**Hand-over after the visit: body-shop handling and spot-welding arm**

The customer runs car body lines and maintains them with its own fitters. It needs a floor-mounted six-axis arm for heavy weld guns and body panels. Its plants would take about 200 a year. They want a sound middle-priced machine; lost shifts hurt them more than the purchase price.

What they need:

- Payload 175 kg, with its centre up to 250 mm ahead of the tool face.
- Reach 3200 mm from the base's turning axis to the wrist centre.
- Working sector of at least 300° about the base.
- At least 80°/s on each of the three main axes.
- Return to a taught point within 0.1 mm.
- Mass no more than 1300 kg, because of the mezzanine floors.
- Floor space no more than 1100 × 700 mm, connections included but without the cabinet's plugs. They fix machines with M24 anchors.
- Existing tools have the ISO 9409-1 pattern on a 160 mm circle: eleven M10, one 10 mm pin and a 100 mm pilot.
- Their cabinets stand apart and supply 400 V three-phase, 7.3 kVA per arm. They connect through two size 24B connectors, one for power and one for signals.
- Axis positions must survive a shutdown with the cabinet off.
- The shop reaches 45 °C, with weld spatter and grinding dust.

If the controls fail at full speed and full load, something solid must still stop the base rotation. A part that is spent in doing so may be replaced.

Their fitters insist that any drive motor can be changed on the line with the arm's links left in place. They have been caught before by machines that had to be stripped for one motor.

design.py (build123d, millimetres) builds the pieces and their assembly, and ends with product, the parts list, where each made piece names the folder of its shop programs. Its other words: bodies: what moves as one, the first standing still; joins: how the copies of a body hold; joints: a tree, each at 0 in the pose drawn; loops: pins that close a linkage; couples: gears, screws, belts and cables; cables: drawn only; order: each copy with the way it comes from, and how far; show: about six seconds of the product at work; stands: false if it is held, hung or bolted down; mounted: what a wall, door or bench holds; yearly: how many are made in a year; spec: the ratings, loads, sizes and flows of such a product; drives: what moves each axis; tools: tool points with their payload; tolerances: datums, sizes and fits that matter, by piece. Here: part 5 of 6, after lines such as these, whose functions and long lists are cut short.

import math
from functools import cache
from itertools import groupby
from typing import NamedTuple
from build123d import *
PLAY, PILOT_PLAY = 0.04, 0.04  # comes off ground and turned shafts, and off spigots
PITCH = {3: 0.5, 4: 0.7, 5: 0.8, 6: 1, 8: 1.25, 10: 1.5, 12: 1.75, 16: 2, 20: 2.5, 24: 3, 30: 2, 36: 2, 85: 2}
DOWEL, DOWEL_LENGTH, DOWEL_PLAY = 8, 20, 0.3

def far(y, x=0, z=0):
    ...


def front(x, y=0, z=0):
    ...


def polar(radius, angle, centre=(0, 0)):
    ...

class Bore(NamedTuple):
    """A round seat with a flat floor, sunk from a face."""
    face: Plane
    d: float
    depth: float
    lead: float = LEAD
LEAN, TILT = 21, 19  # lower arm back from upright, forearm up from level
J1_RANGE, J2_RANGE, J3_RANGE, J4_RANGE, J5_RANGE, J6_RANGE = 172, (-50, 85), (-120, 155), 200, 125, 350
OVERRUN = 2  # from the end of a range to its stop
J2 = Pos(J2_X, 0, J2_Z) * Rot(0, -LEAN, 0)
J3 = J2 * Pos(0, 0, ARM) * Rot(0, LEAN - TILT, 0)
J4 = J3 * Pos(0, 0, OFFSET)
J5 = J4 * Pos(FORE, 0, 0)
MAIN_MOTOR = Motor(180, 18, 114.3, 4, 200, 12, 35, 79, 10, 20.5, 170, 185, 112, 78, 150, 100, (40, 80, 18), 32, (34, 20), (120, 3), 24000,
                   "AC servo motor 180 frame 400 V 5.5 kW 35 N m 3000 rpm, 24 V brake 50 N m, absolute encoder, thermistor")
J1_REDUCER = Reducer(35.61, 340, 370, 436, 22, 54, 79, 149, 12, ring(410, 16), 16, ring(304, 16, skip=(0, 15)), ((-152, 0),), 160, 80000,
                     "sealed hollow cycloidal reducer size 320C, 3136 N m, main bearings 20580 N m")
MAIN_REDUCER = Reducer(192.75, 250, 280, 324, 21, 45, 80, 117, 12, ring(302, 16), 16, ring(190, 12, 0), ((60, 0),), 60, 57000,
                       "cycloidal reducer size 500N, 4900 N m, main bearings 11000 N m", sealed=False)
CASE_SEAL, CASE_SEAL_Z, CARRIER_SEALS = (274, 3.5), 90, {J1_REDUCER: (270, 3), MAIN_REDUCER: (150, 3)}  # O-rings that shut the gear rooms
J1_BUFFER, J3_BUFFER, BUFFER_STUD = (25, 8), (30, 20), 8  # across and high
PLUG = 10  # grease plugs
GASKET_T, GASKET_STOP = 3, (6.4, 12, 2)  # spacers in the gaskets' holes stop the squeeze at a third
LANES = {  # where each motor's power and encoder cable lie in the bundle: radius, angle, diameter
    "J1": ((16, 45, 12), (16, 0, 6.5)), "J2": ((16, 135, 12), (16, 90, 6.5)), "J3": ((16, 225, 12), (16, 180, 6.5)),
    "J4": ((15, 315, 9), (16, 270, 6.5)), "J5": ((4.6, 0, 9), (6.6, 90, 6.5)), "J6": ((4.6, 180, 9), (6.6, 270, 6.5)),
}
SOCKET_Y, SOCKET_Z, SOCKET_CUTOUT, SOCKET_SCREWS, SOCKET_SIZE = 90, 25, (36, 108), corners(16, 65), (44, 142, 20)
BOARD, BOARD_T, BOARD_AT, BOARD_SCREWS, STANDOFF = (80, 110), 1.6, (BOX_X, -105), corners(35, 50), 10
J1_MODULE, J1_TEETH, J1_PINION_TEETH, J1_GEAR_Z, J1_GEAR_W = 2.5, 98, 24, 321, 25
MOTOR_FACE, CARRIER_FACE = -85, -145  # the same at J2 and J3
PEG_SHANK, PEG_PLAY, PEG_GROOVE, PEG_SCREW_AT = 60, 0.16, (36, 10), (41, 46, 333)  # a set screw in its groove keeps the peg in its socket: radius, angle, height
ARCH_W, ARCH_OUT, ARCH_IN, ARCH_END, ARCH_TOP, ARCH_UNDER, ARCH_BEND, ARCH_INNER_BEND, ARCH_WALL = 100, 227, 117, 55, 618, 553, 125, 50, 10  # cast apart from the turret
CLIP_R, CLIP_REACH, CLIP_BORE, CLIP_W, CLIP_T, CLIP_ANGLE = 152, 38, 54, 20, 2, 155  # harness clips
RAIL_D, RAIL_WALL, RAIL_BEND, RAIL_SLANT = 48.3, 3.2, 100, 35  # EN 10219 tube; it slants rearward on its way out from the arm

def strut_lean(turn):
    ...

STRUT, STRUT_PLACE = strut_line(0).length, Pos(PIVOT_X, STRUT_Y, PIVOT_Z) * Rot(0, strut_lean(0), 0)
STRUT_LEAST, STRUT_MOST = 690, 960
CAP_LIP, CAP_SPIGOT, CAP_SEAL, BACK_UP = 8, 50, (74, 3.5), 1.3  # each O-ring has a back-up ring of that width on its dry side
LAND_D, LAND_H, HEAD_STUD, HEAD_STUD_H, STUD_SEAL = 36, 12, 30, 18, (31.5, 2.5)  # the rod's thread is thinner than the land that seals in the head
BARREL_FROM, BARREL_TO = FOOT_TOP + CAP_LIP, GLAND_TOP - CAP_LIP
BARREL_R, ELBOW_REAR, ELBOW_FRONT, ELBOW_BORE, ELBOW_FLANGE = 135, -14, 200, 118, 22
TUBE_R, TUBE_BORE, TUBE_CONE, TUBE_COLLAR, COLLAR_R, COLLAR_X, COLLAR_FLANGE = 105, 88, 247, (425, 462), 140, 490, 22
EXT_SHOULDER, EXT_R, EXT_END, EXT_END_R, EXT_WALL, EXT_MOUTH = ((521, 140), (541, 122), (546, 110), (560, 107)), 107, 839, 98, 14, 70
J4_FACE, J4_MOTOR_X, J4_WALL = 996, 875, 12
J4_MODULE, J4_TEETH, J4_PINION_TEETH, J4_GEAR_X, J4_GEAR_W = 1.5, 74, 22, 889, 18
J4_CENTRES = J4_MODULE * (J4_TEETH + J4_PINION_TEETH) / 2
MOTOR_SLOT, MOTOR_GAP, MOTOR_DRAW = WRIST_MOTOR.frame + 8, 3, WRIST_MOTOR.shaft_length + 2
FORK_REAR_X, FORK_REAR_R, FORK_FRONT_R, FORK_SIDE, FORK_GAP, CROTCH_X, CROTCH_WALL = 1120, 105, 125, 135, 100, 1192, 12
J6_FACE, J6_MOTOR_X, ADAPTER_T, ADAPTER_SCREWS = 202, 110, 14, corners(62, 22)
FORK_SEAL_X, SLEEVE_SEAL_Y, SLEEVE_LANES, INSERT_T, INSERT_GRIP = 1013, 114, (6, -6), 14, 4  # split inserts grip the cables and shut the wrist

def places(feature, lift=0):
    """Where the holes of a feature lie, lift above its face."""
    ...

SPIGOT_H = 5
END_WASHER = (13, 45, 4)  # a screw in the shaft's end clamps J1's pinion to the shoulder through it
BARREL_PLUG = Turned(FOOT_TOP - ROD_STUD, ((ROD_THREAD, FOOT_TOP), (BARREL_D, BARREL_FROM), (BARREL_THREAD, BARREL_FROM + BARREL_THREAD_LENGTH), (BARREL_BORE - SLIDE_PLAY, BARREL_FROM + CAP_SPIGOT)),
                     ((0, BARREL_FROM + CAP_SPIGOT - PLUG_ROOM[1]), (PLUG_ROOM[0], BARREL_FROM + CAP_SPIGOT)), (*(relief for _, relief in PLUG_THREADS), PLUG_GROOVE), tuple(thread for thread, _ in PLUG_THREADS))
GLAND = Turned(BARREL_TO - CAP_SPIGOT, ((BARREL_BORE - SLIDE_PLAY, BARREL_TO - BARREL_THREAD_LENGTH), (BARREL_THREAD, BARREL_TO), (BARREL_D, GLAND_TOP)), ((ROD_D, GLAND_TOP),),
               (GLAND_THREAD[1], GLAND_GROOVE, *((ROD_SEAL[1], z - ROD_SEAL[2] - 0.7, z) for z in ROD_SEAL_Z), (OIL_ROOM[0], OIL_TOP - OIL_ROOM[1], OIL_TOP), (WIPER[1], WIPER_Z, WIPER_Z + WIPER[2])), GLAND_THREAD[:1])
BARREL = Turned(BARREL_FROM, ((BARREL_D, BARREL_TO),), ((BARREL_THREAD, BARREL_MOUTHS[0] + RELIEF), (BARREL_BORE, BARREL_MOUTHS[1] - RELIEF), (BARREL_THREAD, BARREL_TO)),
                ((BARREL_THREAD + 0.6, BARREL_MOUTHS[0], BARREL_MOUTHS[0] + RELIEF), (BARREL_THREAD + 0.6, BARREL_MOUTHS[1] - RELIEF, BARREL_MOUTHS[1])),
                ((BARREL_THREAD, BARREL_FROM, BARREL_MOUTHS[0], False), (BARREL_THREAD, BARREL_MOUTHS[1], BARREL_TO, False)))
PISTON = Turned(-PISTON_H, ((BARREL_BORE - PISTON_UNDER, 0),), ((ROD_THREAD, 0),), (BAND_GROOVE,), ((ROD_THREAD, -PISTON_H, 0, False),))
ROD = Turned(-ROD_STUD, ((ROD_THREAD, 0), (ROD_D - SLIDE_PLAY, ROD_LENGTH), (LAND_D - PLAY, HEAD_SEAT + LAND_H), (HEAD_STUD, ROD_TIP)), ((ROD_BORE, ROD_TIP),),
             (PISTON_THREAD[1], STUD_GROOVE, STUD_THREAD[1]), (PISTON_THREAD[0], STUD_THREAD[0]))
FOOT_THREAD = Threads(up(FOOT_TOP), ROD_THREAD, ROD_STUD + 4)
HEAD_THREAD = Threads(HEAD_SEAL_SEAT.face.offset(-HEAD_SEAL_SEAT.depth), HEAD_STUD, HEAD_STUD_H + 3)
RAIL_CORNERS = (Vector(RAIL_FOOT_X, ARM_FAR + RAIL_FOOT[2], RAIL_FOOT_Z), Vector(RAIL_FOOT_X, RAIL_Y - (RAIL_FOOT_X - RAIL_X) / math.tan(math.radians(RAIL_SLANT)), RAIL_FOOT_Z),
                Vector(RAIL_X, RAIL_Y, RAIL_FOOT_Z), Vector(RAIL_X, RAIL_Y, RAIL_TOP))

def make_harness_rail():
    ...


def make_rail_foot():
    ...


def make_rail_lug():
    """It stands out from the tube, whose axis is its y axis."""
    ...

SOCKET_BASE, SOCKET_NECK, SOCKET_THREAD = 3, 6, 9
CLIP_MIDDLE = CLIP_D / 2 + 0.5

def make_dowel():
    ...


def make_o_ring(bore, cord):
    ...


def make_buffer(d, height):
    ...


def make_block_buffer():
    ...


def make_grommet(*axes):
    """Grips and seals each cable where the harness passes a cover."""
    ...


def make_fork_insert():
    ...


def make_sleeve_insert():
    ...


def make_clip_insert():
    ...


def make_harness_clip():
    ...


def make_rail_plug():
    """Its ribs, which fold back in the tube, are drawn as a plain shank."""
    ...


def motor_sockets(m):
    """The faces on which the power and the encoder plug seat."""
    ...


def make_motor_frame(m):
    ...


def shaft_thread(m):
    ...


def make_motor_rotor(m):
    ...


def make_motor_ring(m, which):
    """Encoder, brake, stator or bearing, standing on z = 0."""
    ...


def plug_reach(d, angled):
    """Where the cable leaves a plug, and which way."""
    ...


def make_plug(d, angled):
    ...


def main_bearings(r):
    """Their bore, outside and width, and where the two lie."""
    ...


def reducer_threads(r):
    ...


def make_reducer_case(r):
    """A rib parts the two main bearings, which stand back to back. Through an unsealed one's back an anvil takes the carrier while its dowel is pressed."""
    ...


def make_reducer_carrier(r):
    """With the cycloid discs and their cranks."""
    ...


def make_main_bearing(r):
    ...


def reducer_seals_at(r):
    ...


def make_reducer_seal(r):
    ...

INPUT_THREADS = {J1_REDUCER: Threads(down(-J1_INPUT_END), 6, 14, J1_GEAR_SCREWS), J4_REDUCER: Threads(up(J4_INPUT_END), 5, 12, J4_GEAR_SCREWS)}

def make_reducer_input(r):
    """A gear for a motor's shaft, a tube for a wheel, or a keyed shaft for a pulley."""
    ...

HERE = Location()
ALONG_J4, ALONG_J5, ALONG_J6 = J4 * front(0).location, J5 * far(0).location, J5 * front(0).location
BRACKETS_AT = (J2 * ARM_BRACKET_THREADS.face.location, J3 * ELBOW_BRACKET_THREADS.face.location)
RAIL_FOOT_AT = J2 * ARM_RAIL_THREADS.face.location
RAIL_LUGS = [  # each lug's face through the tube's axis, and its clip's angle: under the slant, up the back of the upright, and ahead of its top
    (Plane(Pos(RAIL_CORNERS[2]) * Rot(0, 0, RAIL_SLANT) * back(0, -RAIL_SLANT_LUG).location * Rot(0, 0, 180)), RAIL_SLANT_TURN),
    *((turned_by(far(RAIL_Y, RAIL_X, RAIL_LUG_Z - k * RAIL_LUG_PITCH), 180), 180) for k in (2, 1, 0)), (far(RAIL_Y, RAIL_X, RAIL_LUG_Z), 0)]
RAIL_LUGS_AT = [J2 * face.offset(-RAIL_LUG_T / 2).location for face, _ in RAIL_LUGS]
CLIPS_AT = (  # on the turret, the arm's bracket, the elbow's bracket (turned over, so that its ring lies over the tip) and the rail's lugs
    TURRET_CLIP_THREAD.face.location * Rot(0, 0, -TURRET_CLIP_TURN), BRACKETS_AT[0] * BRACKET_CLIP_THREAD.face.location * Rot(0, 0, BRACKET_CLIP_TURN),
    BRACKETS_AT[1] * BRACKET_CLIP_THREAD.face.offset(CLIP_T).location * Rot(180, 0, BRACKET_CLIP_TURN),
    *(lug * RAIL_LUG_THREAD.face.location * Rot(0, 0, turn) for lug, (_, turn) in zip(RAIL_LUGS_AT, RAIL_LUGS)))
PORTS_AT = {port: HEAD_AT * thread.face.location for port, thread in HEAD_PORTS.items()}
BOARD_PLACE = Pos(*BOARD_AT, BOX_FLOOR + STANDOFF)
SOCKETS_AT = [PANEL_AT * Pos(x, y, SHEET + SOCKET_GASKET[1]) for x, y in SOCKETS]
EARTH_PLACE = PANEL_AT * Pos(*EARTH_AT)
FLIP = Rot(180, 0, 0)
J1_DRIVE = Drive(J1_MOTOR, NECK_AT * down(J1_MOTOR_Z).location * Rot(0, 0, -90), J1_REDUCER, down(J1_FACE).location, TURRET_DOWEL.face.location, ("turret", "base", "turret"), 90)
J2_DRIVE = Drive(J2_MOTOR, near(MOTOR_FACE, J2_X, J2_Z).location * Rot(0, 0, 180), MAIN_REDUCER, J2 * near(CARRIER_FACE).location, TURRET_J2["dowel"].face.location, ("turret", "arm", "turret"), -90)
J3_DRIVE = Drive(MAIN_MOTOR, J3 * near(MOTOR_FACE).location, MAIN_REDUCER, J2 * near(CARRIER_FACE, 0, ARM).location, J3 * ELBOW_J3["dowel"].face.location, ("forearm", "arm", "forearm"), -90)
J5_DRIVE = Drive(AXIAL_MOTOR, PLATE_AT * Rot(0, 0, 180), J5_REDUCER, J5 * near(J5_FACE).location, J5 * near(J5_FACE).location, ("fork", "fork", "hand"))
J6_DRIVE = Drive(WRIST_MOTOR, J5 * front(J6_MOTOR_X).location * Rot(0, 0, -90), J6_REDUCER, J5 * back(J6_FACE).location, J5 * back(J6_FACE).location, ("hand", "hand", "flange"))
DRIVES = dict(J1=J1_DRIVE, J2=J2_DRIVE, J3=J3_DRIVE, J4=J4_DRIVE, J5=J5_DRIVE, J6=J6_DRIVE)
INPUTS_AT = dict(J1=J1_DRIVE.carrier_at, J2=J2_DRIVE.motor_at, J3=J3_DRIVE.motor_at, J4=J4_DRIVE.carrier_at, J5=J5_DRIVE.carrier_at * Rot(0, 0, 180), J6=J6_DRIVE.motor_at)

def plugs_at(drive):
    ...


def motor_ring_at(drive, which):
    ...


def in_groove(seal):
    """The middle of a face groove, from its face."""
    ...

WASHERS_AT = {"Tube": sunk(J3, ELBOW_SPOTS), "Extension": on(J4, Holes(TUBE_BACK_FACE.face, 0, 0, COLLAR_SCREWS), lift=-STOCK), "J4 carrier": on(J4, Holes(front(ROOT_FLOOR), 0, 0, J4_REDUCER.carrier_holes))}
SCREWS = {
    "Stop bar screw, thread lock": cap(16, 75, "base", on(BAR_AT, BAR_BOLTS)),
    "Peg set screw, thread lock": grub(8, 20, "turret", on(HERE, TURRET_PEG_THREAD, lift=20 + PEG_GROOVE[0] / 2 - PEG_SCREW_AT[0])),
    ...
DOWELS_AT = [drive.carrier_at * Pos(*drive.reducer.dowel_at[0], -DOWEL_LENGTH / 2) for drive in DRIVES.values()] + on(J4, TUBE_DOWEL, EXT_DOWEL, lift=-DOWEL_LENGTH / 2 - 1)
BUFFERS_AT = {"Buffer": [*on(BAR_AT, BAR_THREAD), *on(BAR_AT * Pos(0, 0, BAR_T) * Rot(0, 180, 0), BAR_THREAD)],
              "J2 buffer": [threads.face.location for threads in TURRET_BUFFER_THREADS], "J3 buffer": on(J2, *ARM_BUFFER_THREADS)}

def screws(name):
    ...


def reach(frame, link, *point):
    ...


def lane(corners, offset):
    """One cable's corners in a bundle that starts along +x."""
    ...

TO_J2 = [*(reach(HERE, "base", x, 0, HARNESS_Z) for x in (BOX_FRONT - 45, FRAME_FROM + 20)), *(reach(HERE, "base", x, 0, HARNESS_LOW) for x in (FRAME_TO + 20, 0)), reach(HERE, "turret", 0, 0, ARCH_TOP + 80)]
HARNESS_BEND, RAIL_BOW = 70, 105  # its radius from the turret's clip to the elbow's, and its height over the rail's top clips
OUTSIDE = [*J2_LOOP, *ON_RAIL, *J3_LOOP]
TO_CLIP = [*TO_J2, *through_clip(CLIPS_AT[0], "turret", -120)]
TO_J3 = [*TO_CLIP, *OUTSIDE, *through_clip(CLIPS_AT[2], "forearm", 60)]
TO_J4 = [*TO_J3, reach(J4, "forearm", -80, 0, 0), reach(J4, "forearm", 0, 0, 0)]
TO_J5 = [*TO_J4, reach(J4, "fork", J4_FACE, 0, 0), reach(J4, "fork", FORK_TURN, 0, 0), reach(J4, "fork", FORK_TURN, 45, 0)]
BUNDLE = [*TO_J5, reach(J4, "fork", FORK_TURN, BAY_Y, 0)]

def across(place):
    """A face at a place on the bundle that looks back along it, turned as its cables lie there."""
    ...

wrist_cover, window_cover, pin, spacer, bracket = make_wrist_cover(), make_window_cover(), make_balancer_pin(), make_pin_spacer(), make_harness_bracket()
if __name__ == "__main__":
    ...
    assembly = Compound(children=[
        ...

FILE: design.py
        *[J5_DRIVE.case_at * place * make_reducer_seal(J5_DRIVE.reducer) for place in reducer_seals_at(J5_DRIVE.reducer)],  # J5 reducer seal

        J6_DRIVE.motor_at * make_motor_frame(J6_DRIVE.motor),  # J6 motor frame-1
        J6_DRIVE.motor_at * make_motor_rotor(J6_DRIVE.motor),  # J6 motor rotor-1
        *[place * make_motor_ring(J6_DRIVE.motor, "stator") for place in motor_ring_at(J6_DRIVE, "stator")],  # J6 motor stator
        *[place * make_motor_ring(J6_DRIVE.motor, "brake") for place in motor_ring_at(J6_DRIVE, "brake")],  # J6 motor brake
        *[place * make_motor_ring(J6_DRIVE.motor, "encoder") for place in motor_ring_at(J6_DRIVE, "encoder")],  # J6 motor encoder
        *[place * make_motor_ring(J6_DRIVE.motor, "bearing") for place in motor_ring_at(J6_DRIVE, "bearing")],  # J6 motor bearing
        plugs_at(J6_DRIVE)[0] * make_plug(J6_DRIVE.motor.plugs[0], bool(J6_DRIVE.spouts)),  # J6 power plug-1
        plugs_at(J6_DRIVE)[1] * make_plug(J6_DRIVE.motor.plugs[1], bool(J6_DRIVE.spouts)),  # J6 encoder plug-1
        J6_DRIVE.case_at * make_reducer_case(J6_DRIVE.reducer),  # J6 reducer case-1
        J6_DRIVE.carrier_at * make_reducer_carrier(J6_DRIVE.reducer),  # J6 reducer carrier-1
        INPUTS_AT["J6"] * make_reducer_input(J6_DRIVE.reducer),  # J6 reducer input-1
        *[J6_DRIVE.case_at * Pos(0, 0, z) * make_main_bearing(J6_DRIVE.reducer) for z in main_bearings(J6_DRIVE.reducer)[1]],  # J6 reducer main bearing
        *[J6_DRIVE.case_at * place * make_reducer_seal(J6_DRIVE.reducer) for place in reducer_seals_at(J6_DRIVE.reducer)],  # J6 reducer seal

        *[DRIVES[axis].motor_at * in_groove(MAIN_MOTOR.o_ring) * make_o_ring(*MAIN_MOTOR.o_ring) for axis in ("J1", "J2", "J3")],  # Motor O-ring
        J1_DRIVE.carrier_at * FLIP * in_groove(CARRIER_SEALS[J1_REDUCER]) * make_o_ring(*CARRIER_SEALS[J1_REDUCER]),  # Turret O-ring-1
        *[drive.carrier_at * FLIP * in_groove(CARRIER_SEALS[MAIN_REDUCER]) * make_o_ring(*CARRIER_SEALS[MAIN_REDUCER]) for drive in (J2_DRIVE, J3_DRIVE)],  # Carrier O-ring
        *[drive.case_at * Pos(0, 0, CASE_SEAL_Z) * make_o_ring(*CASE_SEAL) for drive in (J2_DRIVE, J3_DRIVE)],  # Case O-ring
        *[place * make_dowel() for place in DOWELS_AT],  # Dowel
        *[place * make_buffer(*J1_BUFFER) for place in BUFFERS_AT["Buffer"]],  # Buffer
        *[place * make_block_buffer() for place in BUFFERS_AT["J2 buffer"]],  # J2 buffer
        *[place * make_buffer(*J3_BUFFER) for place in BUFFERS_AT["J3 buffer"]],  # J3 buffer
        across(J4 * Pos(ELBOW_REAR, 0, 0)) * make_grommet("J4", "J5", "J6"),  # Grommet-1
        across(J4 * Pos(FORK_SEAL_X, 0, 0)) * make_fork_insert(),  # Fork insert-1
        ALONG_J5 * Pos(0, 0, SLEEVE_SEAL_Y) * make_sleeve_insert(),  # Sleeve insert-1
        *[place * bracket for place in BRACKETS_AT],  # Harness bracket
        RAIL_FOOT_AT * make_rail_foot(),  # Rail foot-1
        J2 * make_harness_rail(),  # Harness rail-1
        *[place * make_rail_lug() for place in RAIL_LUGS_AT],  # Rail lug
        J2 * Pos(RAIL_CORNERS[-1]) * make_rail_plug(),  # Rail plug-1
        *[place * make_harness_clip() for place in CLIPS_AT],  # Harness clip
        *[across(place * Pos(CLIP_REACH, 0, CLIP_MIDDLE)) * make_clip_insert() for place in CLIPS_AT],  # Clip insert

        *[place * screw for place, screw in screws("Stop bar screw, thread lock")],  # Stop bar screw, thread lock
        *[place * screw for place, screw in screws("Peg set screw, thread lock")],  # Peg set screw, thread lock
        *[place * screw for place, screw in screws("J1 case screw")],  # J1 case screw
        *[place * screw for place, screw in screws("J1 wheel screw, thread lock")],  # J1 wheel screw, thread lock
        *[place * screw for place, screw in screws("J1 carrier screw")],  # J1 carrier screw
        *[place * screw for place, screw in screws("J1 tube screw")],  # J1 tube screw
        *[place * screw for place, screw in screws("J1 flange screw")],  # J1 flange screw
        *[place * screw for place, screw in screws("J1 motor screw")],  # J1 motor screw
        *[place * screw for place, screw in screws("J1 pinion set screw, thread lock")],  # J1 pinion set screw, thread lock
        *[place * screw for place, screw in screws("J1 grease plug")],  # J1 grease plug
        *[place * screw for place, screw in screws("J1 pinion screw, thread lock")],  # J1 pinion screw, thread lock
        *[place * screw for place, screw in screws("J2 buffer screw")],  # J2 buffer screw
        *[place * screw for place, screw in screws("J2 input screw, thread lock")],  # J2 input screw, thread lock
        *[place * screw for place, screw in screws("J3 input screw, thread lock")],  # J3 input screw, thread lock
        *[place * screw for place, screw in screws("J6 input screw, thread lock")],  # J6 input screw, thread lock
        *[place * screw for place, screw in screws("Arch screw")],  # Arch screw
        *[place * screw for place, screw in screws("J2 case screw")],  # J2 case screw
        *[place * screw for place, screw in screws("J2 carrier screw")],  # J2 carrier screw
        *[place * screw for place, screw in screws("J2 motor screw")],  # J2 motor screw
        *[place * screw for place, screw in screws("J3 case screw")],  # J3 case screw
        *[place * screw for place, screw in screws("J3 carrier screw")],  # J3 carrier screw
        *[place * screw for place, screw in screws("J3 motor screw")],  # J3 motor screw
        *[place * screw for place, screw in screws("Arm grease plug")],  # Arm grease plug
        *[place * screw for place, screw in screws("Guard screw")],  # Guard screw
        *[place * screw for place, screw in screws("Lower pin screw, thread lock")],  # Lower pin screw, thread lock
        *[place * screw for place, screw in screws("Upper pin screw, thread lock")],  # Upper pin screw, thread lock
        *[place * screw for place, screw in screws("Gland oil plug")],  # Gland oil plug
        *[place * screw for place, screw in screws("Arm bracket screw")],  # Arm bracket screw
        *[place * screw for place, screw in screws("Arm clip screw")],  # Arm clip screw
        *[place * screw for place, screw in screws("Rail screw")],  # Rail screw
        *[place * screw for place, screw in screws("Rail clip screw, thread lock")],  # Rail clip screw, thread lock
        *[place * screw for place, screw in screws("Elbow bracket screw")],  # Elbow bracket screw
        *[place * screw for place, screw in screws("Window cover screw")],  # Window cover screw
        *[place * screw for place, screw in screws("Turret clip screw")],  # Turret clip screw
        *[place * screw for place, screw in screws("Elbow clip screw")],  # Elbow clip screw
        *[place * screw for place, screw in screws("Elbow cover screw")],  # Elbow cover screw
        *[place * screw for place, screw in screws("Tube screw")],  # Tube screw
        *[place * screw for place, screw in screws("Extension screw")],  # Extension screw
        *[place * screw for place, screw in screws("Hatch screw")],  # Hatch screw
        *[place * screw for place, screw in screws("Motor cover screw")],  # Motor cover screw
        *[place * screw for place, screw in screws("Seat screw")],  # Seat screw
        *[place * screw for place, screw in screws("J4 motor screw")],  # J4 motor screw
        *[place * screw for place, screw in screws("J4 pinion set screw, thread lock")],  # J4 pinion set screw, thread lock
        *[place * screw for place, screw in screws("J4 wheel screw, thread lock")],  # J4 wheel screw, thread lock
        *[place * screw for place, screw in screws("J4 case screw")],  # J4 case screw
        *[place * screw for place, screw in screws("J4 grease plug")],  # J4 grease plug
        *[place * screw for place, screw in screws("J4 carrier screw")],  # J4 carrier screw
        *[place * screw for place, screw in screws("Crotch cover screw")],  # Crotch cover screw
        *[place * screw for place, screw in screws("J5 case screw")],  # J5 case screw
        *[place * screw for place, screw in screws("J5 carrier screw")],  # J5 carrier screw
        *[place * screw for place, screw in screws("J5 motor screw")],  # J5 motor screw
        *[place * screw for place, screw in screws("Motor plate screw")],  # Motor plate screw
        *[place * screw for place, screw in screws("Tension block screw")],  # Tension block screw
        *[place * screw for place, screw in screws("Tension screw, thread lock")],  # Tension screw, thread lock
        *[place * screw for place, screw in screws("Motor pulley set screw, thread lock")],  # Motor pulley set screw, thread lock
        *[place * screw for place, screw in screws("Reducer pulley set screw, thread lock")],  # Reducer pulley set screw, thread lock
        *[place * screw for place, screw in screws("Sleeve screw")],  # Sleeve screw
        *[place * screw for place, screw in screws("Wrist cover screw")],  # Wrist cover screw
        *[place * screw for place, screw in screws("J6 motor screw")],  # J6 motor screw
        *[place * screw for place, screw in screws("Adapter screw")],  # Adapter screw
        *[place * screw for place, screw in screws("J6 case screw")],  # J6 case screw
        *[place * screw for place, screw in screws("Tool flange screw")],  # Tool flange screw
        *[place * screw for place, screw in screws("Belly cover screw")],  # Belly cover screw
        *[place * screw for place, screw in screws("J6 cover screw")],  # J6 cover screw
        *[place * screw for place, screw in screws("Box screw")],  # Box screw
        *[place * screw for place, screw in screws("Base earth screw")],  # Base earth screw
        *[place * screw for place, screw in screws("Panel screw")],  # Panel screw
        *[place * screw for place, screw in screws("Lid screw")],  # Lid screw
        *[place * screw for place, screw in screws("Socket screw")],  # Socket screw
        *[place * screw for place, screw in screws("Earth screw")],  # Earth screw
        *[place * screw for place, screw in screws("Board screw")],  # Board screw
    ])


# ================================================================ The product
ORANGE, BLACK = "#ff5a28 paint", "#2b2b2e paint"
IRON, ALLOY, STEEL, SHEET_STEEL, BAR_ALLOY, GEAR_STEEL = "ductile iron", "aluminium A356", "steel C45", "mild steel S235", "aluminium 6061-T6", "case-hardening steel 16MnCr5"


def many(name, count, first=1):
    return [f"{name}-{k}" for k in range(first, first + count)]


def one(*names):
    return [f"{name}-1" for name in names]


def all_of(name):
    return many(name, len(SCREWS[name].at))


def xyz(place):
    return [round(v, 3) for v in place.position]


def way(frame, *direction):
    """A direction of a frame, as the product sees it."""
    return [round(v, 6) for v in ((frame * Pos(*direction)).position - frame.position).normalized()]


def normal(frame, sign=1):
    return way(frame, 0, 0, sign)

def thread(face, d, length, male=False, pitch=None):
    """From a face inward."""
    return {"male": male, "d": d, "pitch": pitch or PITCH[d], "from": xyz(face), "to": xyz(face * Pos(0, 0, -length))}


def tapped(*features):
    return [thread(place, feature.size, feature.depth) for feature in features for place in places(feature)]


def chased(piece):
    return [thread(Pos(0, 0, high), d, high - low, male) for d, low, high, male in piece.threads]


# The foundry stress-relieves the iron castings and ages the A356 ones to T6; no step is listed for either
MADE = {  # material, finish, threads that take another made piece
    "Base": (IRON, ORANGE), "Notched ring": (IRON, ORANGE), "Turret": (IRON, ORANGE), "Cable arch": (ALLOY, ORANGE), "Lower arm": (IRON, ORANGE),
    "Balancer guard": (ALLOY, ORANGE), "Elbow housing": (ALLOY, ORANGE), "Forearm tube": (ALLOY, ORANGE), "Forearm extension": (ALLOY, ORANGE), "J4 seat": (IRON, ORANGE),
    "Wrist fork": (ALLOY, ORANGE), "Wrist cover": (ALLOY, ORANGE), "Tilting body": (IRON, ORANGE),
    "J1 wheel": (GEAR_STEEL, "steel"), "J1 pinion": (GEAR_STEEL, "steel"), "J4 wheel": (GEAR_STEEL, "steel"), "J4 pinion": (GEAR_STEEL, "steel"),
    "Motor pulley": ("aluminium 7075-T6", "aluminium"), "Reducer pulley": ("aluminium 7075-T6", "aluminium"), "J1 cable tube": (BAR_ALLOY, "aluminium"), "J4 cable tube": (STEEL, "blackened steel"),
    "Support sleeve": (STEEL, "blackened steel"), "J6 adapter": (BAR_ALLOY, "aluminium"), "Tool flange": ("alloy steel 42CrMo4", "blackened steel"),
    "Stop peg": ("alloy steel 42CrMo4", ORANGE), "Stop bar": ("structural steel S355", ORANGE), "J1 motor flange": (IRON, ORANGE), "Tension block": (STEEL, "blackened steel"),
    "Balancer foot": (STEEL, ORANGE, tapped(FOOT_THREAD)), "Balancer head": (STEEL, ORANGE, tapped(HEAD_THREAD)), "Barrel plug": (STEEL, ORANGE, chased(BARREL_PLUG)),
    "Barrel": ("structural steel S355", ORANGE, chased(BARREL)), "Gland": ("phosphor bronze", "bronze", chased(GLAND)), "Piston": ("phosphor bronze", "bronze", chased(PISTON)),
    "Rod": (STEEL, "chrome", chased(ROD)), "Sleeve cap": (SHEET_STEEL, ORANGE), "Dust sleeve": (SHEET_STEEL, ORANGE), "Balancer pin": ("alloy steel 42CrMo4", ORANGE), "Pin spacer": (STEEL, ORANGE),
    "Bulkhead": (SHEET_STEEL, BLACK), "Connector box": (SHEET_STEEL, BLACK), "Box lid": (SHEET_STEEL, BLACK), "Connector panel": (SHEET_STEEL, BLACK), "Window cover": (SHEET_STEEL, ORANGE), "Elbow cover": (SHEET_STEEL, ORANGE),
    "Hatch cover": ("aluminium 5052-H32", ORANGE), "Crotch cover": ("aluminium 5052-H32", ORANGE), "Belly cover": ("aluminium 5052-H32", ORANGE), "J6 cover": ("aluminium 5052-H32", ORANGE), "J5 motor plate": (SHEET_STEEL, "zinc steel"),
    "Battery board": ("FR4", "green"), "Top frame": (SHEET_STEEL, BLACK), "Rear frame": (SHEET_STEEL, BLACK), "Lid gasket": ("foam", "black rubber"), "Panel gasket": ("foam", "black rubber"),
    "Harness bracket": (SHEET_STEEL, BLACK), "Motor cover": (SHEET_STEEL, ORANGE), "Harness rail": (SHEET_STEEL, BLACK), "Rail foot": (SHEET_STEEL, BLACK), "Rail lug": (SHEET_STEEL, BLACK),
}
PIECES = {name: {"folder": name.lower().replace(" ", "_"), "material": row[0], "finish": row[1], **({"threads": row[2]} if row[2:] else {})} for name, row in MADE.items()}
# The screws that carry the links are of class 12.9, tightened to 15 (M6), 36 (M8), 72 (M10), 125 (M12) and 310 N m (M16); friction alone then passes each joint's peak torque
HIGH_TENSILE = ("carrier screw", "case screw", "Tool flange screw", "Sleeve screw", "Tube screw", "Extension screw", "Seat screw", "Stop bar screw, thread lock")
PIECES.update({name: {"bought": f"{s.standard} M{s.d}x{s.length}" + " 12.9" * name.endswith(HIGH_TENSILE)} for name, s in SCREWS.items()})
for name in ("Wrist cover screw", "Hatch screw", "Motor cover screw", "Arm grease plug", "J4 grease plug", "J1 case screw"):  # painted over with the castings
    PIECES[name]["finish"] = ORANGE


def bought(name, sold_as, material, finish, grams, **more):
    PIECES[name] = {"bought": sold_as, "material": material, "finish": finish, "grams": round(grams, 1), **more}


PIECES.update({"Dowel": {"bought": f"ISO2338 {DOWEL}x{DOWEL_LENGTH}"}, "Clinch nut": {"bought": "CLINCH M6"}, "Standoff": {"bought": f"STANDOFF M3x{STANDOFF}"},
               "Socket nut": {"bought": "ISO4032 M4"}, "Earth nut": {"bought": "ISO4032 M6"}, "Motor plate washer": {"bought": "ISO7089 M6"}})
bought("J3 carrier washer", "hardened washer 17x30x3 to ISO 7089, 300 HV", STEEL, "blackened steel", 11.3)
for name in WASHERS_AT:
    bought(f"{name} washer", "hardened washer 10.5x20x2 to ISO 7089, 300 HV", STEEL, "blackened steel", 3.6)
PIECES.update({f"{name} O-ring": {"bought": f"ORING {bore}x{cord}"} for name, (bore, cord) in dict(
    Motor=MAIN_MOTOR.o_ring, Turret=CARRIER_SEALS[J1_REDUCER], Carrier=CARRIER_SEALS[MAIN_REDUCER], Case=CASE_SEAL, Barrel=CAP_SEAL, Head=STUD_SEAL).items()})
for name, sold_as, grams in (("J1 wheel bearing", "ball bearing 6820 2RS 100x125x13", 310), ("Support bearing", "ball bearing 6820 2RS 100x125x13", 310), ("J4 wheel bearing", "ball bearing 6808 2RS 40x52x7", 34),
                             ("Eye bearing", "sealed roller bearing NNF 5010 50x80x40", 760)):
    for part, share in (("inner", 0.7), ("outer", 0.3)):
        bought(f"{name} {part} ring", sold_as, "bearing steel 100Cr6", "steel", grams * share)
bought("Ring seal", "lip seal 340x370x12", "rubber NBR", "black rubber", 260)
bought("Rod seal", "U-cup rod seal 45x53x6.3, polyurethane, 500 bar", "TPU", "blue plastic", 4)
bought("Cover O-ring", "O-ring 378x2, laid in an oval groove", "rubber NBR", "black rubber", 5)
bought("Gasket stop", "spacer ring {}x{}x{}".format(*GASKET_STOP), "steel", "zinc steel", 1.4)
bought("Circlip", "DIN 471 circlip 100x3", "spring steel", "blackened steel", 50)
bought("J5 belt", "toothed belt HTD 776-8M-20", "rubber CR", "black rubber", 85)
bought("Buffer", "polyurethane buffer 25x8 with M8 stud", "TPU", "#f0641e plastic", 10, threads=[thread(HERE, BUFFER_STUD, BUFFER_STUD + 3, True)])
bought("J2 buffer", "polyurethane block buffer 76x28x20 on a steel plate, 95 Shore A", "TPU", "#f0641e plastic", 110)
bought("J3 buffer", "polyurethane buffer 30x20 with M8 stud, 95 Shore A", "TPU", "#f0641e plastic", 28, threads=[thread(HERE, BUFFER_STUD, BUFFER_STUD + 3, True)])
bought("Grommet", "split grommet for six cables 70x3", "rubber NBR", "black rubber", 42)
bought("Harness seal", "split grommet for twelve cables 70x3", "rubber NBR", "black rubber", 36)
bought("Fork insert", "split sealing insert for four cables 92x14", "rubber NBR", "black rubber", 105)
bought("Sleeve insert", "split sealing insert for two cables 72x14", "rubber NBR", "black rubber", 66)
bought("Arch insert", "split clamping insert for twelve cables 70x92", "rubber NBR", "black rubber", 370)
bought("Arch band", "DIN 3017 worm-drive clip 50-70x12", "stainless steel 304", "steel", 30)
bought("Clip insert", "split clamping insert for eight cables 54x20", "rubber NBR", "black rubber", 68)
bought("End washer", "shaft end washer {}x{}x{}".format(*END_WASHER), "steel", "blackened steel", 46)
bought("Harness clip", "DIN 3016 cable clip 54x20", "steel", "zinc steel", 60)
bought("Rail plug", f"ribbed end plug for tube {RAIL_D}x{RAIL_WALL}, polyethylene", "HDPE", "black plastic", 17)
bought("Wiper", "rod wiper 45x53x4, polyurethane", "TPU", "blue plastic", 3)
bought("Wear band", "ISO 10766 split guide ring 80x75x15, bronze-filled PTFE", "PTFE", "brown plastic", 27)
bought("Barrel back-up ring", "back-up ring for an O-ring 74x3.5, 90 Shore A", "rubber NBR", "black rubber", 1)
bought("Head back-up ring", "back-up ring for an O-ring 31.5x2.5, 90 Shore A", "rubber NBR", "black rubber", 0.4)
bought("Port ring", "DIN 7603 sealing ring A10x13.5x1", "copper", "copper", 0.6)
for name, sold_as, finish, grams, length in (("Charging valve", "nitrogen charging valve M10, 500 bar", "blackened steel", 22, PLUG), ("Pressure gauge", "pressure gauge 30 mm, M10, 0 to 600 bar", "steel", 40, PLUG),
                                             ("Burst disc", "burst disc plug M10, opens at 450 bar", "blackened steel", 24, PLUG), ("Gas way plug", "DIN 908 screw plug M10, 500 bar", ORANGE, 7, 8)):
    bought(name, sold_as, "steel", finish, grams, threads=[thread(HERE, PLUG, length, True)])
bought("Power socket", "heavy connector size 24B, keyed, 500 V 35 A, motors and brakes", "aluminium A380", "grey paint", 330)
bought("Socket gasket", "flange gasket for a heavy connector size 24B", "rubber NBR", "black rubber", 4)
bought("Signal socket", "heavy connector size 24B, keyed, 50 V 10 A, encoders", "aluminium A380", "grey paint", 300)

FITTINGS = ("Charging valve", "Pressure gauge", "Burst disc", "Gas way plug")  # in the order of the head's ports
LINKS = {
    "base": [*many("Buffer", 2)],
    "turret": [*one("Turret", "Stop peg", "J1 cable tube", "J1 wheel bearing inner ring", "J1 motor flange", "Cable arch", "Arch insert", "Arch band", "Balancer pin", "Pin spacer", "Eye bearing inner ring",
                    "Harness clip", "Clip insert"),
               *many("J2 buffer", 2), *many("Motor O-ring", 2), *one("Turret O-ring", "Carrier O-ring")],
    "arm": [*one("Lower arm", "Balancer guard", "Harness bracket"), *many("Window cover", 2), *many("J3 buffer", 2), *many("Case O-ring", 2), "Balancer pin-2", "Pin spacer-2", "Eye bearing inner ring-2",
            "Harness clip-2", "Clip insert-2", *one("Harness rail", "Rail foot", "Rail plug"), *many("Rail lug", len(RAIL_LUGS)), *many("Harness clip", len(RAIL_LUGS), 4), *many("Clip insert", len(RAIL_LUGS), 4)],
    "barrel": [*one("Balancer foot", "Barrel plug", "Barrel", "Gland", "Wiper", "Eye bearing outer ring"), *many("Rod seal", 2), *many("Barrel O-ring", 2), *many("Barrel back-up ring", 2)],
    "rod": [*one("Rod", "Piston", "Wear band", "Sleeve cap", "Dust sleeve", "Balancer head", "Head O-ring", "Head back-up ring", *FITTINGS), *many("Port ring", 4), "Eye bearing outer ring-2"],
    "forearm": [*one("Elbow housing", "Elbow cover", "Grommet", "Forearm tube", "Forearm extension", "Hatch cover", "Motor cover", "J4 seat", "J4 cable tube", "J4 wheel bearing inner ring"), "Harness bracket-2",
                "Harness clip-3", "Clip insert-3", "Motor O-ring-3", *many("Dowel", 2, 7), *many("J3 carrier washer", 12), *many("Tube washer", 16), *many("Extension washer", 16), "Carrier O-ring-2"],
    "fork": [*one("Wrist fork", "Fork insert", "Crotch cover", "J5 motor plate", "Tension block", "J5 belt", "Support bearing outer ring"), *many("Wrist cover", 2), *many("Cover O-ring", 2),
             *many("Motor plate washer", 4), *many("J4 carrier washer", 12)],
    "hand": one("Tilting body", "Belly cover", "J6 cover", "Support sleeve", "Sleeve insert", "Support bearing inner ring", "Circlip", "J6 adapter"),
    "flange": one("Tool flange"),
    "J1 input": one("J1 wheel", "J1 wheel bearing outer ring"), "J1 rotor": one("J1 pinion", "End washer"), "J2 rotor": [], "J3 rotor": [],
    "J4 input": one("J4 wheel", "J4 wheel bearing outer ring"), "J4 rotor": one("J4 pinion"), "J5 input": one("Reducer pulley"), "J5 rotor": one("Motor pulley"), "J6 rotor": [],
}
for name, s in SCREWS.items():
    LINKS[s.link] += all_of(name)


def motor_parts(axis):
    return [*one(*(f"{axis} motor {part}" for part in ("frame", "stator", "brake", "encoder"))), *many(f"{axis} motor bearing", 2), f"{axis} motor rotor-1"]


def reducer_parts(axis):
    return [f"{axis} reducer case-1", *many(f"{axis} reducer seal", 1 + DRIVES[axis].reducer.sealed), *many(f"{axis} reducer main bearing", 2), *one(f"{axis} reducer carrier", f"{axis} reducer input")]


def plugs(axis):
    return one(f"{axis} power plug", f"{axis} encoder plug")


def input_of(axis):
    return f"{axis} input" if f"{axis} input" in LINKS else f"{axis} rotor"


for number, (axis, drive) in enumerate(DRIVES.items(), 1):
    m, r = drive.motor, drive.reducer
    sockets = [thread(face.offset(SOCKET_THREAD).location, d - SOCKET_NECK, SOCKET_THREAD, True, 1) for face, d in zip(motor_sockets(m), m.plugs)]
    bought(f"{axis} motor frame", m.sold_as, "aluminium A380", BLACK, 0.26 * m.grams, threads=sockets)
    for part, share, finish in (("stator", 0.36, "copper"), ("rotor", 0.24, "steel"), ("brake", 0.095, "blackened steel"), ("encoder", 0.015, "green plastic"), ("bearing", 0.015, "steel")):
        bought(f"{axis} motor {part}", m.sold_as, "steel", finish, share * m.grams)
    PIECES[f"{axis} motor rotor"]["threads"] = tapped(shaft_thread(m))
    for part, d, rating in zip(("power", "encoder"), m.plugs, ("630 V 40 A" if drive.spouts else "630 V 16 A", "50 V 2 A")):
        bought(f"{axis} {part} plug", f"keyed {'angled' if drive.spouts else 'straight'} plug M{d - SOCKET_NECK}, {rating}", "zinc", BLACK, d * d / 10, threads=[thread(Pos(0, 0, SOCKET_THREAD), d - SOCKET_NECK, SOCKET_THREAD, pitch=1)])
    sold_as = f"{r.sold_as}, ratio {r.ratio}"
    bought(f"{axis} reducer case", sold_as, "steel", ORANGE if axis == "J4" else "blackened steel", 0.27 * r.grams)
    bought(f"{axis} reducer carrier", sold_as, "steel", "steel", 0.6 * r.grams, threads=tapped(*reducer_threads(r)))
    bought(f"{axis} reducer input", sold_as, "steel", "steel", 0.05 * r.grams, threads=tapped(INPUT_THREADS[r]) if r in INPUT_THREADS else [])
    bought(f"{axis} reducer main bearing", sold_as, "bearing steel 100Cr6", "steel", 0.039 * r.grams)
    bought(f"{axis} reducer seal", sold_as, "rubber NBR", "black rubber", 0.002 * r.grams)
    LINKS[drive.links[0]] += [*motor_parts(axis)[:-1], *plugs(axis)]
    LINKS[f"{axis} rotor"] += motor_parts(axis)[-1:]
    LINKS[drive.links[1]] += reducer_parts(axis)[:-2]
    LINKS[drive.links[2]] += [f"{axis} reducer carrier-1", f"Dowel-{number}"]
    LINKS[input_of(axis)] += reducer_parts(axis)[-1:]

# Flat covers, plugs, the screws that reach into a gear room or the box, and those joint faces of gear rooms that have no O-ring are set with sealant,
# and the threads of the strut with thread lock; neither is a piece or a join
JOINS = [
    *([f"Dowel-{number}", f"{axis} reducer carrier-1", "press"] for number, axis in enumerate(DRIVES, 1)), ["Dowel-7", "Forearm tube-1", "press"], ["Dowel-8", "Forearm extension-1", "press"],
    *([copy, f"{host}-1", "press"] for host, copies in (("Top frame", many("Clinch nut", 8)), ("Rear frame", many("Clinch nut", 8, 9)), ("Connector box", many("Standoff", 4))) for copy in copies),
    *([*one(*pair), "weld"] for pair in (("Bulkhead", "Connector box"), ("Rear frame", "Connector box"), ("Top frame", "Connector box"), ("Top frame", "Bulkhead"), ("Top frame", "Rear frame"))),  # TIG, all round, before the coat
    ["Lid gasket-1", "Top frame-1", "glue"], ["Panel gasket-1", "Rear frame-1", "glue"],  # self-adhesive closed-cell EPDM
    ["Ring seal-1", "Notched ring-1", "press"], ["Harness seal-1", "Bulkhead-1", "snap"], ["J4 cable tube-1", "J4 seat-1", "press"],
    ["J1 wheel bearing outer ring-1", "J1 wheel-1", "press"], ["J4 wheel bearing outer ring-1", "J4 wheel-1", "press"],
    ["Eye bearing outer ring-1", "Balancer foot-1", "press"], ["Eye bearing outer ring-2", "Balancer head-1", "press"],
    *([copy, "Gland-1", "press"] for copy in (*many("Rod seal", 2), "Wiper-1")),  # folded, and let spring into their grooves
    ["Fork insert-1", "Wrist fork-1", "press"], ["Sleeve insert-1", "Support sleeve-1", "press"], ["Grommet-1", "Elbow cover-1", "snap"],
    ["Arch insert-1", "Cable arch-1", "press"], ["Arch band-1", "Arch insert-1", "clamp"], *([clip, insert, "clamp"] for clip, insert in zip(many("Harness clip", len(CLIPS_AT)), many("Clip insert", len(CLIPS_AT)))),
    *([copy, "Harness rail-1", "weld"] for copy in ("Rail foot-1", *many("Rail lug", len(RAIL_LUGS)))),  # MAG fillets, in a jig, before the coat
    ["Rail plug-1", "Harness rail-1", "press"],
    ["Circlip-1", "Support sleeve-1", "snap"], ["Wear band-1", "Piston-1", "snap"], ["Dust sleeve-1", "Sleeve cap-1", "weld"],
]

# Joints turn from the pose as drawn. J2 and J3 count forward and down.
BEND = 90 + LEAN - TILT  # of the elbow, from straight
AXES = {  # on, moves, place (z along the axis), range, rated and peak N m, degrees a second
    "J1": ("base", "turret", HERE, (-J1_RANGE, J1_RANGE), 3130, 7840, 105),
    "J2": ("turret", "arm", J2 * far(CARRIER_FACE).location, tuple(end + LEAN for end in J2_RANGE), 4900, 12250, 93),
    "J3": ("arm", "forearm", J3 * far(CARRIER_FACE).location, tuple(end - BEND for end in J3_RANGE), 4900, 12250, 93),
    "J4": ("forearm", "fork", J4 * front(J4_FACE).location, (-J4_RANGE, J4_RANGE), 920, 2450, 179),
    "J5": ("fork", "hand", ALONG_J5, (-J5_RANGE, J5_RANGE), 930, 2450, 172),
    "J6": ("hand", "flange", J5 * front(J6_FACE).location, (-J6_RANGE, J6_RANGE), 600, 1500, 216),
}


def hinge(name, carrier, moves, place, axis=None, **more):
    return {"name": name, "type": "hinge", "on": carrier, "moves": moves, "at": xyz(place), "axis": axis or normal(place), **more}


JOINTS, COUPLES = [], []
for axis, (carrier, moves, place, span, *_) in AXES.items():
    drive = DRIVES[axis]
    turns = round(drive.reducer.ratio - (drive.links[0] == drive.links[2]), 2) * (-1 if drive.links[1] == moves else 1)  # one less where the motor rides on the carrier
    JOINTS += [hinge(axis, carrier, moves, place, range=list(span)), hinge(f"{axis} rotor", drive.links[0], f"{axis} rotor", drive.motor_at, normal(place))]
    if input_of(axis) != f"{axis} rotor":
        JOINTS.append(hinge(input_of(axis), drive.links[0], input_of(axis), drive.case_at, normal(place)))
    COUPLES.append({"follows": input_of(axis), "drive": axis, "ratio": turns, "between": one(f"{axis} reducer input", f"{axis} reducer {'case' if drive.links[1] == moves else 'carrier'}"), "unit": True})
COUPLES += [{"follows": "J1 rotor", "drive": "J1 input", "ratio": -J1_TEETH / J1_PINION_TEETH, "between": one("J1 pinion", "J1 wheel")},
            {"follows": "J4 rotor", "drive": "J4 input", "ratio": -J4_TEETH / J4_PINION_TEETH, "between": one("J4 pinion", "J4 wheel")},
            {"follows": "J5 rotor", "drive": "J5 input", "between": one("Motor pulley", "Reducer pulley"), "belt": "J5 belt-1"}]
# The strut's nitrogen is no piece, so no spring is listed, simplified. With 175 kg anywhere ahead, centred up to 250 before the flange, it leaves J2 4.8 kN m to lift at most.
# With that load swung over backward J2 holds up to 7.5: over the reducer's figure for 6000 hours, which is a mean over the cycle, but within its 12.25;
# raising it through a reducer of 80 % takes 49 of the motor's 52 N m. The hub has no room for a larger reducer.
# The controller limits each axis's acceleration by pose and load, so that no main bearing passes its moment, and stops when J2's torque shows that gas is lost.
JOINTS += [hinge("strut swing", "turret", "barrel", STRUT_PLACE, [0, 1, 0], range=[round(strut_lean(end) - strut_lean(0), 1) for end in (AXES["J2"][3][0] - OVERRUN, AXES["J2"][3][1] + OVERRUN)]),
           {"name": "strut stroke", "type": "slide", "on": "barrel", "moves": "rod", "at": xyz(STRUT_PLACE * Pos(0, 0, BARREL_TO)), "axis": normal(STRUT_PLACE), "range": [round(end - STRUT, 2) for end in (STRUT_LEAST, STRUT_MOST)]}]


def put(copies, direction, travel):
    return {"put": copies, "from": direction, "travel": travel}


def fetch(copies, *moves):
    """By several straight moves, each a direction and a length, from their place outward."""
    return {"put": copies, "path": [[round(length * v, 3) for v in direction] for direction, length in moves]}


def drive_in(name, deep=0):
    """Screws go in along their own axes, some from deep inside a housing."""
    s, steps = SCREWS[name], {}
    for copy, place in zip(all_of(name), s.at):
        steps.setdefault(tuple(normal(place)), []).append(copy)
    return [put(copies, list(direction), s.length + 2 + deep) for direction, copies in steps.items()]


def group(name, steps, direction, travel):
    return [{"group": name, "steps": steps}, put([f"@{name}"], direction, travel)]


def plug_in(axis):
    if axis == "J4":  # by hand, through the hatch
        return [fetch([copy], (BACK, SOCKET_THREAD + 2), (UNDER, -J4_CENTRES), (NEAR, 2 * EXT_R)) for copy in plugs(axis)[::-1]]
    return [put([copy], normal(place), SOCKET_THREAD + 2) for copy, place in zip(plugs(axis), plugs_at(DRIVES[axis]))]


def buffers(name):
    return [put([copy], normal(place), 14) for copy, place in zip(many(name, 2), BUFFERS_AT[name])]


def fittings():
    return [put([copy], normal(place), 14) for k, (name, place) in enumerate(zip(FITTINGS, PORTS_AT.values()), 1) for copy in (f"Port ring-{k}", f"{name}-1")]


def input_gear(axis):
    return [put(one(f"{axis} reducer input"), normal(DRIVES[axis].motor_at), 90), *drive_in(f"{axis} input screw, thread lock", 90)]


def dowel(number):
    return put([f"Dowel-{number}"], normal(DOWELS_AT[number - 1], -1 if number <= len(DRIVES) else 1), 14)


def rings(name, k=1):
    return [f"{name} inner ring-{k}", f"{name} outer ring-{k}"]


def large_motor(axis, *more):
    out = normal(DRIVES[axis].motor_at, -1)
    steps = [{"put": motor_parts(axis)}, put([f"Motor O-ring-{axis[1]}"], normal(DRIVES[axis].motor_at), 90), *more]
    return [*group(f"{axis} motor", steps, out, 190), *drive_in(f"{axis} motor screw")]


def main_reducer(axis, k):
    steps = [{"put": reducer_parts(axis)[:-1]}, put([f"Case O-ring-{k}"], NEAR, 40), put([f"Carrier O-ring-{k}"], FAR, 70), dowel(k + 1)]
    return [*group(f"{axis} reducer", steps, FAR, 130), *drive_in(f"{axis} case screw")]


UP, DOWN, NEAR, FAR, REAR, AHEAD = [0, 0, 1], [0, 0, -1], [0, -1, 0], [0, 1, 0], [-1, 0, 0], [1, 0, 0]
OUT, BACK, UNDER, STRUT_UP, STRUT_DOWN = way(J4, 1, 0, 0), way(J4, -1, 0, 0), way(J4, 0, 0, -1), normal(STRUT_PLACE), normal(STRUT_PLACE, -1)
# The finished cables are drawn in, plug first, once the links stand and before the split grommets and inserts are closed round them;
# the gland is filled with oil before its plugs go in, and the strut is charged once it is pinned. None of that has a step
ORDER = [
    {"put": one("Base")}, put(one("Stop bar"), UP, 110), *drive_in("Stop bar screw, thread lock"), *buffers("Buffer"),
    *group("J1 reducer", [{"put": reducer_parts("J1")}, dowel(1)], UP, 120), put(one("Notched ring"), UP, 120), *drive_in("J1 case screw"), put(one("Ring seal"), UP, 60), put(one("Turret O-ring"), UP, 60),
    put(one("J1 wheel"), UP, 20), *drive_in("J1 wheel screw, thread lock"), put(rings("J1 wheel bearing"), UP, 20),
    *group("turret", [{"put": one("Turret")}, put(one("Stop peg"), DOWN, PEG_SHANK + 10), *drive_in("Peg set screw, thread lock"), *buffers("J2 buffer"), *drive_in("J2 buffer screw")], UP, 150), *drive_in("J1 carrier screw"), *drive_in("J1 grease plug"),
    put(one("J1 cable tube"), UP, 240), *drive_in("J1 tube screw"), put(one("J1 motor flange"), UP, 20), *drive_in("J1 flange screw"),
    *large_motor("J1", put(one("J1 pinion"), DOWN, 90), put(one("End washer"), DOWN, 10), *drive_in("J1 pinion screw, thread lock"), *drive_in("J1 pinion set screw, thread lock")),
    put(one("Cable arch"), UP, 40), *drive_in("Arch screw"),
    *group("lower arm", [{"put": one("Lower arm")}, *main_reducer("J2", 1), *main_reducer("J3", 2), *buffers("J3 buffer"), *drive_in("Arm grease plug")], NEAR, 120), *drive_in("J2 carrier screw"), *large_motor("J2", *input_gear("J2")),
    put(one("Elbow housing"), FAR, 100), put(many("J3 carrier washer", 12), FAR, 30), *drive_in("J3 carrier screw"), *large_motor("J3", *input_gear("J3")),
    *group("forearm", [
        {"put": one("Forearm extension")}, dowel(8), put(one("Forearm tube"), BACK, 30), put(many("Extension washer", 16), BACK, 10), *drive_in("Extension screw"), dowel(7),
        *group("J4 seat", [{"put": one("J4 seat")}, put(one("J4 cable tube"), OUT, 70)], OUT, 30), *drive_in("Seat screw"),
        *group("J4 reducer", [{"put": reducer_parts("J4")}, dowel(4), put(one("J4 wheel"), BACK, 20), *drive_in("J4 wheel screw, thread lock"), put(rings("J4 wheel bearing"), BACK, 20)], OUT, 120),
        *drive_in("J4 case screw"), *drive_in("J4 grease plug")], OUT, 30), put(many("Tube washer", 16), BACK, 200), *drive_in("Tube screw", 220),
    put(one("Wrist fork"), OUT, 90), put(many("J4 carrier washer", 12), OUT, 10), *drive_in("J4 carrier screw"),
    put(one("Fork insert"), OUT, 30), put(one("Crotch cover"), OUT, 20), *drive_in("Crotch cover screw"),
    *group("hand", [
        {"put": one("Tilting body")}, *group("J6 motor", [{"put": motor_parts("J6")}, put(one("J6 adapter"), OUT, 40), *drive_in("J6 motor screw"), *input_gear("J6")], OUT, 280), *drive_in("Adapter screw"),
        *group("J6 reducer", [{"put": reducer_parts("J6")[:-1]}, dowel(6)], OUT, 100), *drive_in("J6 case screw"), put(one("Tool flange"), OUT, 20), *drive_in("Tool flange screw"),
        put(one("J6 cover"), BACK, 20), *drive_in("J6 cover screw")], OUT, 260),
    *group("J5 reducer", [{"put": reducer_parts("J5")}, dowel(5)], NEAR, 100), *drive_in("J5 case screw"), *drive_in("J5 carrier screw"),
    *group("support", [{"put": one("Support sleeve")}, put(rings("Support bearing"), FAR, 30), put(one("Circlip"), FAR, 20)], FAR, 60), *drive_in("Sleeve screw"),
    *group("J5 motor", [{"put": motor_parts("J5")}, put(one("J5 motor plate"), NEAR, 40), *drive_in("J5 motor screw"), put(one("Motor pulley"), NEAR, 40), *drive_in("Motor pulley set screw, thread lock")], NEAR, 190),
    put(many("Motor plate washer", 4), NEAR, 10), *drive_in("Motor plate screw"),
    *group("tensioner", [{"put": one("Tension block")}, *drive_in("Tension screw, thread lock")], NEAR, 30), *drive_in("Tension block screw"),
    put(one("J5 belt"), NEAR, 30), put(one("Reducer pulley"), NEAR, 30), *drive_in("Reducer pulley set screw, thread lock"),
    *group("balancer", [
        {"put": one("Rod")}, put(one("Piston"), STRUT_DOWN, 30), put(one("Wear band"), STRUT_DOWN, 30), put(one("Barrel"), STRUT_DOWN, 120),
        *group("gland", [{"put": one("Gland")}, put(["Barrel back-up ring-2"], STRUT_DOWN, 20), put(["Barrel O-ring-2"], STRUT_DOWN, 20), put(one("Rod seal"), STRUT_DOWN, 20), put(["Rod seal-2"], STRUT_UP, 20), put(one("Wiper"), STRUT_UP, 20)], STRUT_UP, 390),
        *drive_in("Gland oil plug"),
        *group("dust sleeve", [{"put": one("Sleeve cap")}, put(one("Dust sleeve"), STRUT_DOWN, 20)], STRUT_UP, 390), put(one("Head back-up ring"), STRUT_UP, 30), put(one("Head O-ring"), STRUT_UP, 30),
        *group("balancer head", [{"put": one("Balancer head")}, *fittings()], STRUT_UP, 60),
        *group("barrel plug", [{"put": one("Barrel plug")}, put(one("Barrel back-up ring"), STRUT_UP, 20), put(one("Barrel O-ring"), STRUT_UP, 20)], STRUT_DOWN, 60), put(one("Balancer foot"), STRUT_DOWN, 30),
        put(rings("Eye bearing"), FAR, 80), put(rings("Eye bearing", 2), FAR, 60), put(many("Pin spacer", 2), FAR, 40)], NEAR, 100),
    put(many("Balancer pin", 2), NEAR, 170), *drive_in("Lower pin screw, thread lock"), *drive_in("Upper pin screw, thread lock"), put(one("Balancer guard"), NEAR, 140), *drive_in("Guard screw"),
    put(many("Window cover", 2), FAR, 20), *drive_in("Window cover screw"), put(many("Harness bracket", 2), FAR, 20), *drive_in("Arm bracket screw"), *drive_in("Elbow bracket screw"),
    *group("harness rail", [{"put": one("Harness rail")}, put(one("Rail foot"), NEAR, 20), *(put([f"Rail lug-{k}"], way(place, 1, 0, 0), 20) for k, place in enumerate(RAIL_LUGS_AT, 1)),
                            put(one("Rail plug"), way(J2, 0, 0, 1), 30)], FAR, 20), *drive_in("Rail screw"),
    put(one("Elbow cover"), BACK, 20), *drive_in("Elbow cover screw"),
    {"group": "J4 motor", "steps": [{"put": motor_parts("J4")}, put(one("J4 pinion"), OUT, 40), *drive_in("J4 pinion set screw, thread lock")]},
    fetch(["@J4 motor"], (BACK, MOTOR_DRAW), (UNDER, 130)), *(fetch([copy], (BACK, 145), (UNDER, 110)) for copy in all_of("J4 motor screw")),
    *(step for axis in DRIVES for step in plug_in(axis)), put(one("Arch insert"), UP, 100), put(one("Arch band"), DOWN, 24), put(one("Grommet"), BACK, 20), put(one("Sleeve insert"), FAR, 30),
    *(step for k, place in enumerate(CLIPS_AT, 1) for step in group(f"clip {k}", [{"put": [f"Harness clip-{k}"]}, put([f"Clip insert-{k}"], way(place, 0, 1, 0), 30)], FAR if k == 3 else normal(place), 20)),
    *drive_in("Turret clip screw"), *drive_in("Arm clip screw"), *drive_in("Elbow clip screw"), *drive_in("Rail clip screw, thread lock"),
    put(one("Hatch cover"), NEAR, 20), *drive_in("Hatch screw"), put(one("Motor cover"), UNDER, 60), *drive_in("Motor cover screw"),
    put(one("Belly cover"), UNDER, 30), *drive_in("Belly cover screw"),
    put(one("Cover O-ring"), NEAR, 50), put(["Cover O-ring-2"], FAR, 50), put(one("Wrist cover"), NEAR, 50), put(["Wrist cover-2"], FAR, 50), *drive_in("Wrist cover screw"),
    *group("connector box", [
        {"put": one("Connector box")}, put(many("Standoff", 4), DOWN, 14), put(one("Bulkhead"), AHEAD, 20),
        *group("rear frame", [{"put": one("Rear frame")}, put(many("Clinch nut", 8, 9), AHEAD, 10)], REAR, 20), *group("top frame", [{"put": one("Top frame")}, put(many("Clinch nut", 8), DOWN, 10)], UP, 20),
        put(one("Harness seal"), AHEAD, 20), put(one("Lid gasket"), UP, 10), put(one("Panel gasket"), REAR, 10)], REAR, 30), *drive_in("Box screw"), *drive_in("Base earth screw"),
    put(one("Battery board"), UP, 200), *drive_in("Board screw"),
    put(many("Gasket stop", 8, 9), REAR, 10),
    *group("connector panel", [{"put": one("Connector panel")}, put(many("Socket gasket", 2), REAR, 10), put(one("Power socket", "Signal socket"), REAR, 30), *drive_in("Socket screw"), put(many("Socket nut", 8), AHEAD, 12),
                               *drive_in("Earth screw"), put(one("Earth nut"), AHEAD, 20)], REAR, 40), *drive_in("Panel screw"),
    put(many("Gasket stop", 8), UP, 10), put(one("Box lid"), UP, 30), *drive_in("Lid screw"),
]

def lay(corners, radius, wide=()):
    """The points of a cable that rounds its corners, the wide ones with the harness's radius; each corner names the link that holds it."""
    ways = [(b - a).normalized() for (_, a), (_, b) in zip(corners, corners[1:])]
    points = [(*corners[0], ways[0])]
    for (link, corner), before, after in zip(corners[1:], ways, ways[1:]):
        run = (HARNESS_BEND if (link, corner) in wide else radius) * math.tan(math.radians(before.get_angle(after) / 2))
        points += [(link, corner - before * run, before), (link, corner + after * run, after)] if run > 1 else [(link, corner, after)]
    return [[link, [round(v, 2) for v in point], [round(v, 4) for v in direction]] for link, point, direction in (*points, (*corners[-1], ways[-1]))]


SHARED = {"J1": len(TO_J2) - 1, "J2": len(TO_J2), "J3": len(TO_J3), "J4": len(TO_J4), "J5": len(TO_J5), "J6": len(TO_J5)}  # corners that a motor's cables share with the bundle
COVER_RUN = (FORK_SIDE + 22, FORK_SIDE + 32)
J5_LOOP = ((-270, -50), (-190, 70), (-100, -80), (70, -70), (70, 0))  # from J5, in the far cover: slack that winds round the sleeve as the hand tilts


def motor_cable(axis, k):
    """From a socket in the panel, along the bundle, to the motor's power (0) or encoder (1) plug."""
    drive, (radius, angle, d) = DRIVES[axis], LANES[axis][k]
    (u, v), link = polar(radius, angle), drive.links[0]
    pin = SOCKETS_AT[k] * Pos(0, 16 * (list(DRIVES).index(axis) - 2.5), -SOCKET_SIZE[2])
    plug = plugs_at(drive)[k] * plug_reach(drive.motor.plugs[k], bool(drive.spouts)).location
    shared, lead = lane(BUNDLE, Vector(0, u, v))[:SHARED[axis]], {"J5": 36, "J6": 14}.get(axis, 5.5 * d + 30 * k * (axis == "J3"))
    last, y = (J4.inverse() * Pos(shared[-1][1])).position, COVER_RUN[k]
    before = {"J1": [(link, Vector(-v, u, ARCH_TOP + 60 + 5 * k))], "J3": [reach(J3, link, -30, plug.position.Y - 40, 135)], "J4": [reach(J4, link, COLLAR_X + 50, plug.position.Y, -30)],
              "J5": [reach(J4, link, last.X, plug.position.Y + lead, last.Z)],
              "J6": [reach(J4, "fork", last.X, y, last.Z), *(reach(J5, "fork", x, y, z) for x, z in J5_LOOP), reach(J5, link, SLEEVE_LANES[k], y, 0), reach(J5, link, SLEEVE_LANES[k], SLEEVE_SEAL_Y - 8, 0)]}.get(axis, [])
    corners = [reach(pin, "base", 0, 0, 0), reach(pin, "base", 0, 0, -40), *shared, *before, reach(plug, link, 0, 0, lead), reach(plug, link, 0, 0, 0)]
    return {"d": d, "finish": "black rubber", "through": lay(corners, 3.4 * d, shared[len(TO_CLIP):][:len(OUTSIDE)])}


def box_wire(start, end, d):
    return {"d": d, "finish": "black rubber", "through": lay([reach(start, "base", 0, 0, 0), reach(start, "base", 0, 0, 30), reach(end, "base", 0, 0, -30), reach(end, "base", 0, 0, 0)], 3.4 * d)}


BOARD_PLUG = (0, 42)  # the board's one connector
SOCKET_BACKS = [socket * Pos(-10, 0, -SOCKET_SIZE[2]) for socket in SOCKETS_AT]
# Electrics. The cabinet, with its six drives, brake outputs, contactors and stop buttons, stands apart; a stop button cuts the drives and drops the brakes.
# A breaker there guards the supply, each drive trips on overload and on its motor's thermistor, and the 24 V outputs are fused.
#   400 V three-phase from drives 1 to 3, 19 A (J1), 21 A (J2) and 14 A (J3), 35 A peak: power socket -> 4 x 2.5 + 2 x 0.75 mm2 shielded (12 across) -> motors J1, J2, J3.
#   400 V three-phase from drives 4 to 6, 6 A each and 16 A peak: power socket -> 4 x 1.5 + 2 x 0.5 mm2 shielded (9 across) -> motors J4, J5, J6.
#   24 V from the cabinet's brake outputs, 1.8 A for J2, 1.2 A for J1 and J3, and 0.6 A for J4 to J6: the pair in each power cable -> that motor's brake.
#   5 V from each drive's encoder input, 0.1 A: signal socket -> four shielded pairs (6.5 across) -> that motor's encoder, its data, back-up and thermistor.
#   3.6 V from two lithium cells on the battery board, 0.6 mA with the cabinet off: board -> two cores (4 across) -> signal socket -> all six encoders.
#   Protective earth: power socket -> 6 mm2 -> earth screw on the panel -> 6 mm2 -> earth screw on the base, and the fourth core of each power cable -> that motor's frame.
CABLES = [*(motor_cable(axis, k) for axis in DRIVES for k in (0, 1)),
          box_wire(BOARD_PLACE * Pos(*BOARD_PLUG, BOARD_T), SOCKET_BACKS[1], 4), box_wire(EARTH_PLACE * Pos(0, 0, -14) * FLIP, SOCKET_BACKS[0], 4.5),
          box_wire(EARTH_PLACE * Pos(0, 6, -5.2) * FLIP, SCREWS["Base earth screw"].at[0] * Pos(0, 0, 6) * FLIP, 4.5)]


def gauged(seat, on_floor, position, *others):
    """The drawing of a casting: one reducer's seat is the datum of the other bores and dowel holes."""
    r, middle = seat.d / 2, seat.face.location * Pos(0, 0, -seat.depth / 2)
    datums = (seat.face.location * (Pos(r - 2, 0, -seat.depth) if on_floor else Pos(r + 2, 0, 0)), middle * Pos(r, 0, 0))
    return {"general": "ISO 2768-mK", "datums": [xyz(place) for place in datums],
            "features": [{"at": xyz(places(bore, -bore.depth / 2)[0]), "d": bore.d, **({"size": "H7", "position": position, "ra": 1.6} if isinstance(bore, Bore) else {"position": 0.12})} for bore in (seat, *others)]}


def spigoted(shoulder, d):
    """The drawing of a piece that a spigot centres in a milled bore; the shoulder looks along the spigot."""
    middle = shoulder.location * Pos(0, 0, SPIGOT_H / 2)
    return {"general": "ISO 2768-mK", "datums": [xyz(shoulder.location * Pos(0, d / 2 + 4, 0)), xyz(middle * Pos((d - PILOT_PLAY) / 2, 0, 0))], "features": [{"at": xyz(middle), "d": d - PILOT_PLAY, "size": "h7"}]}
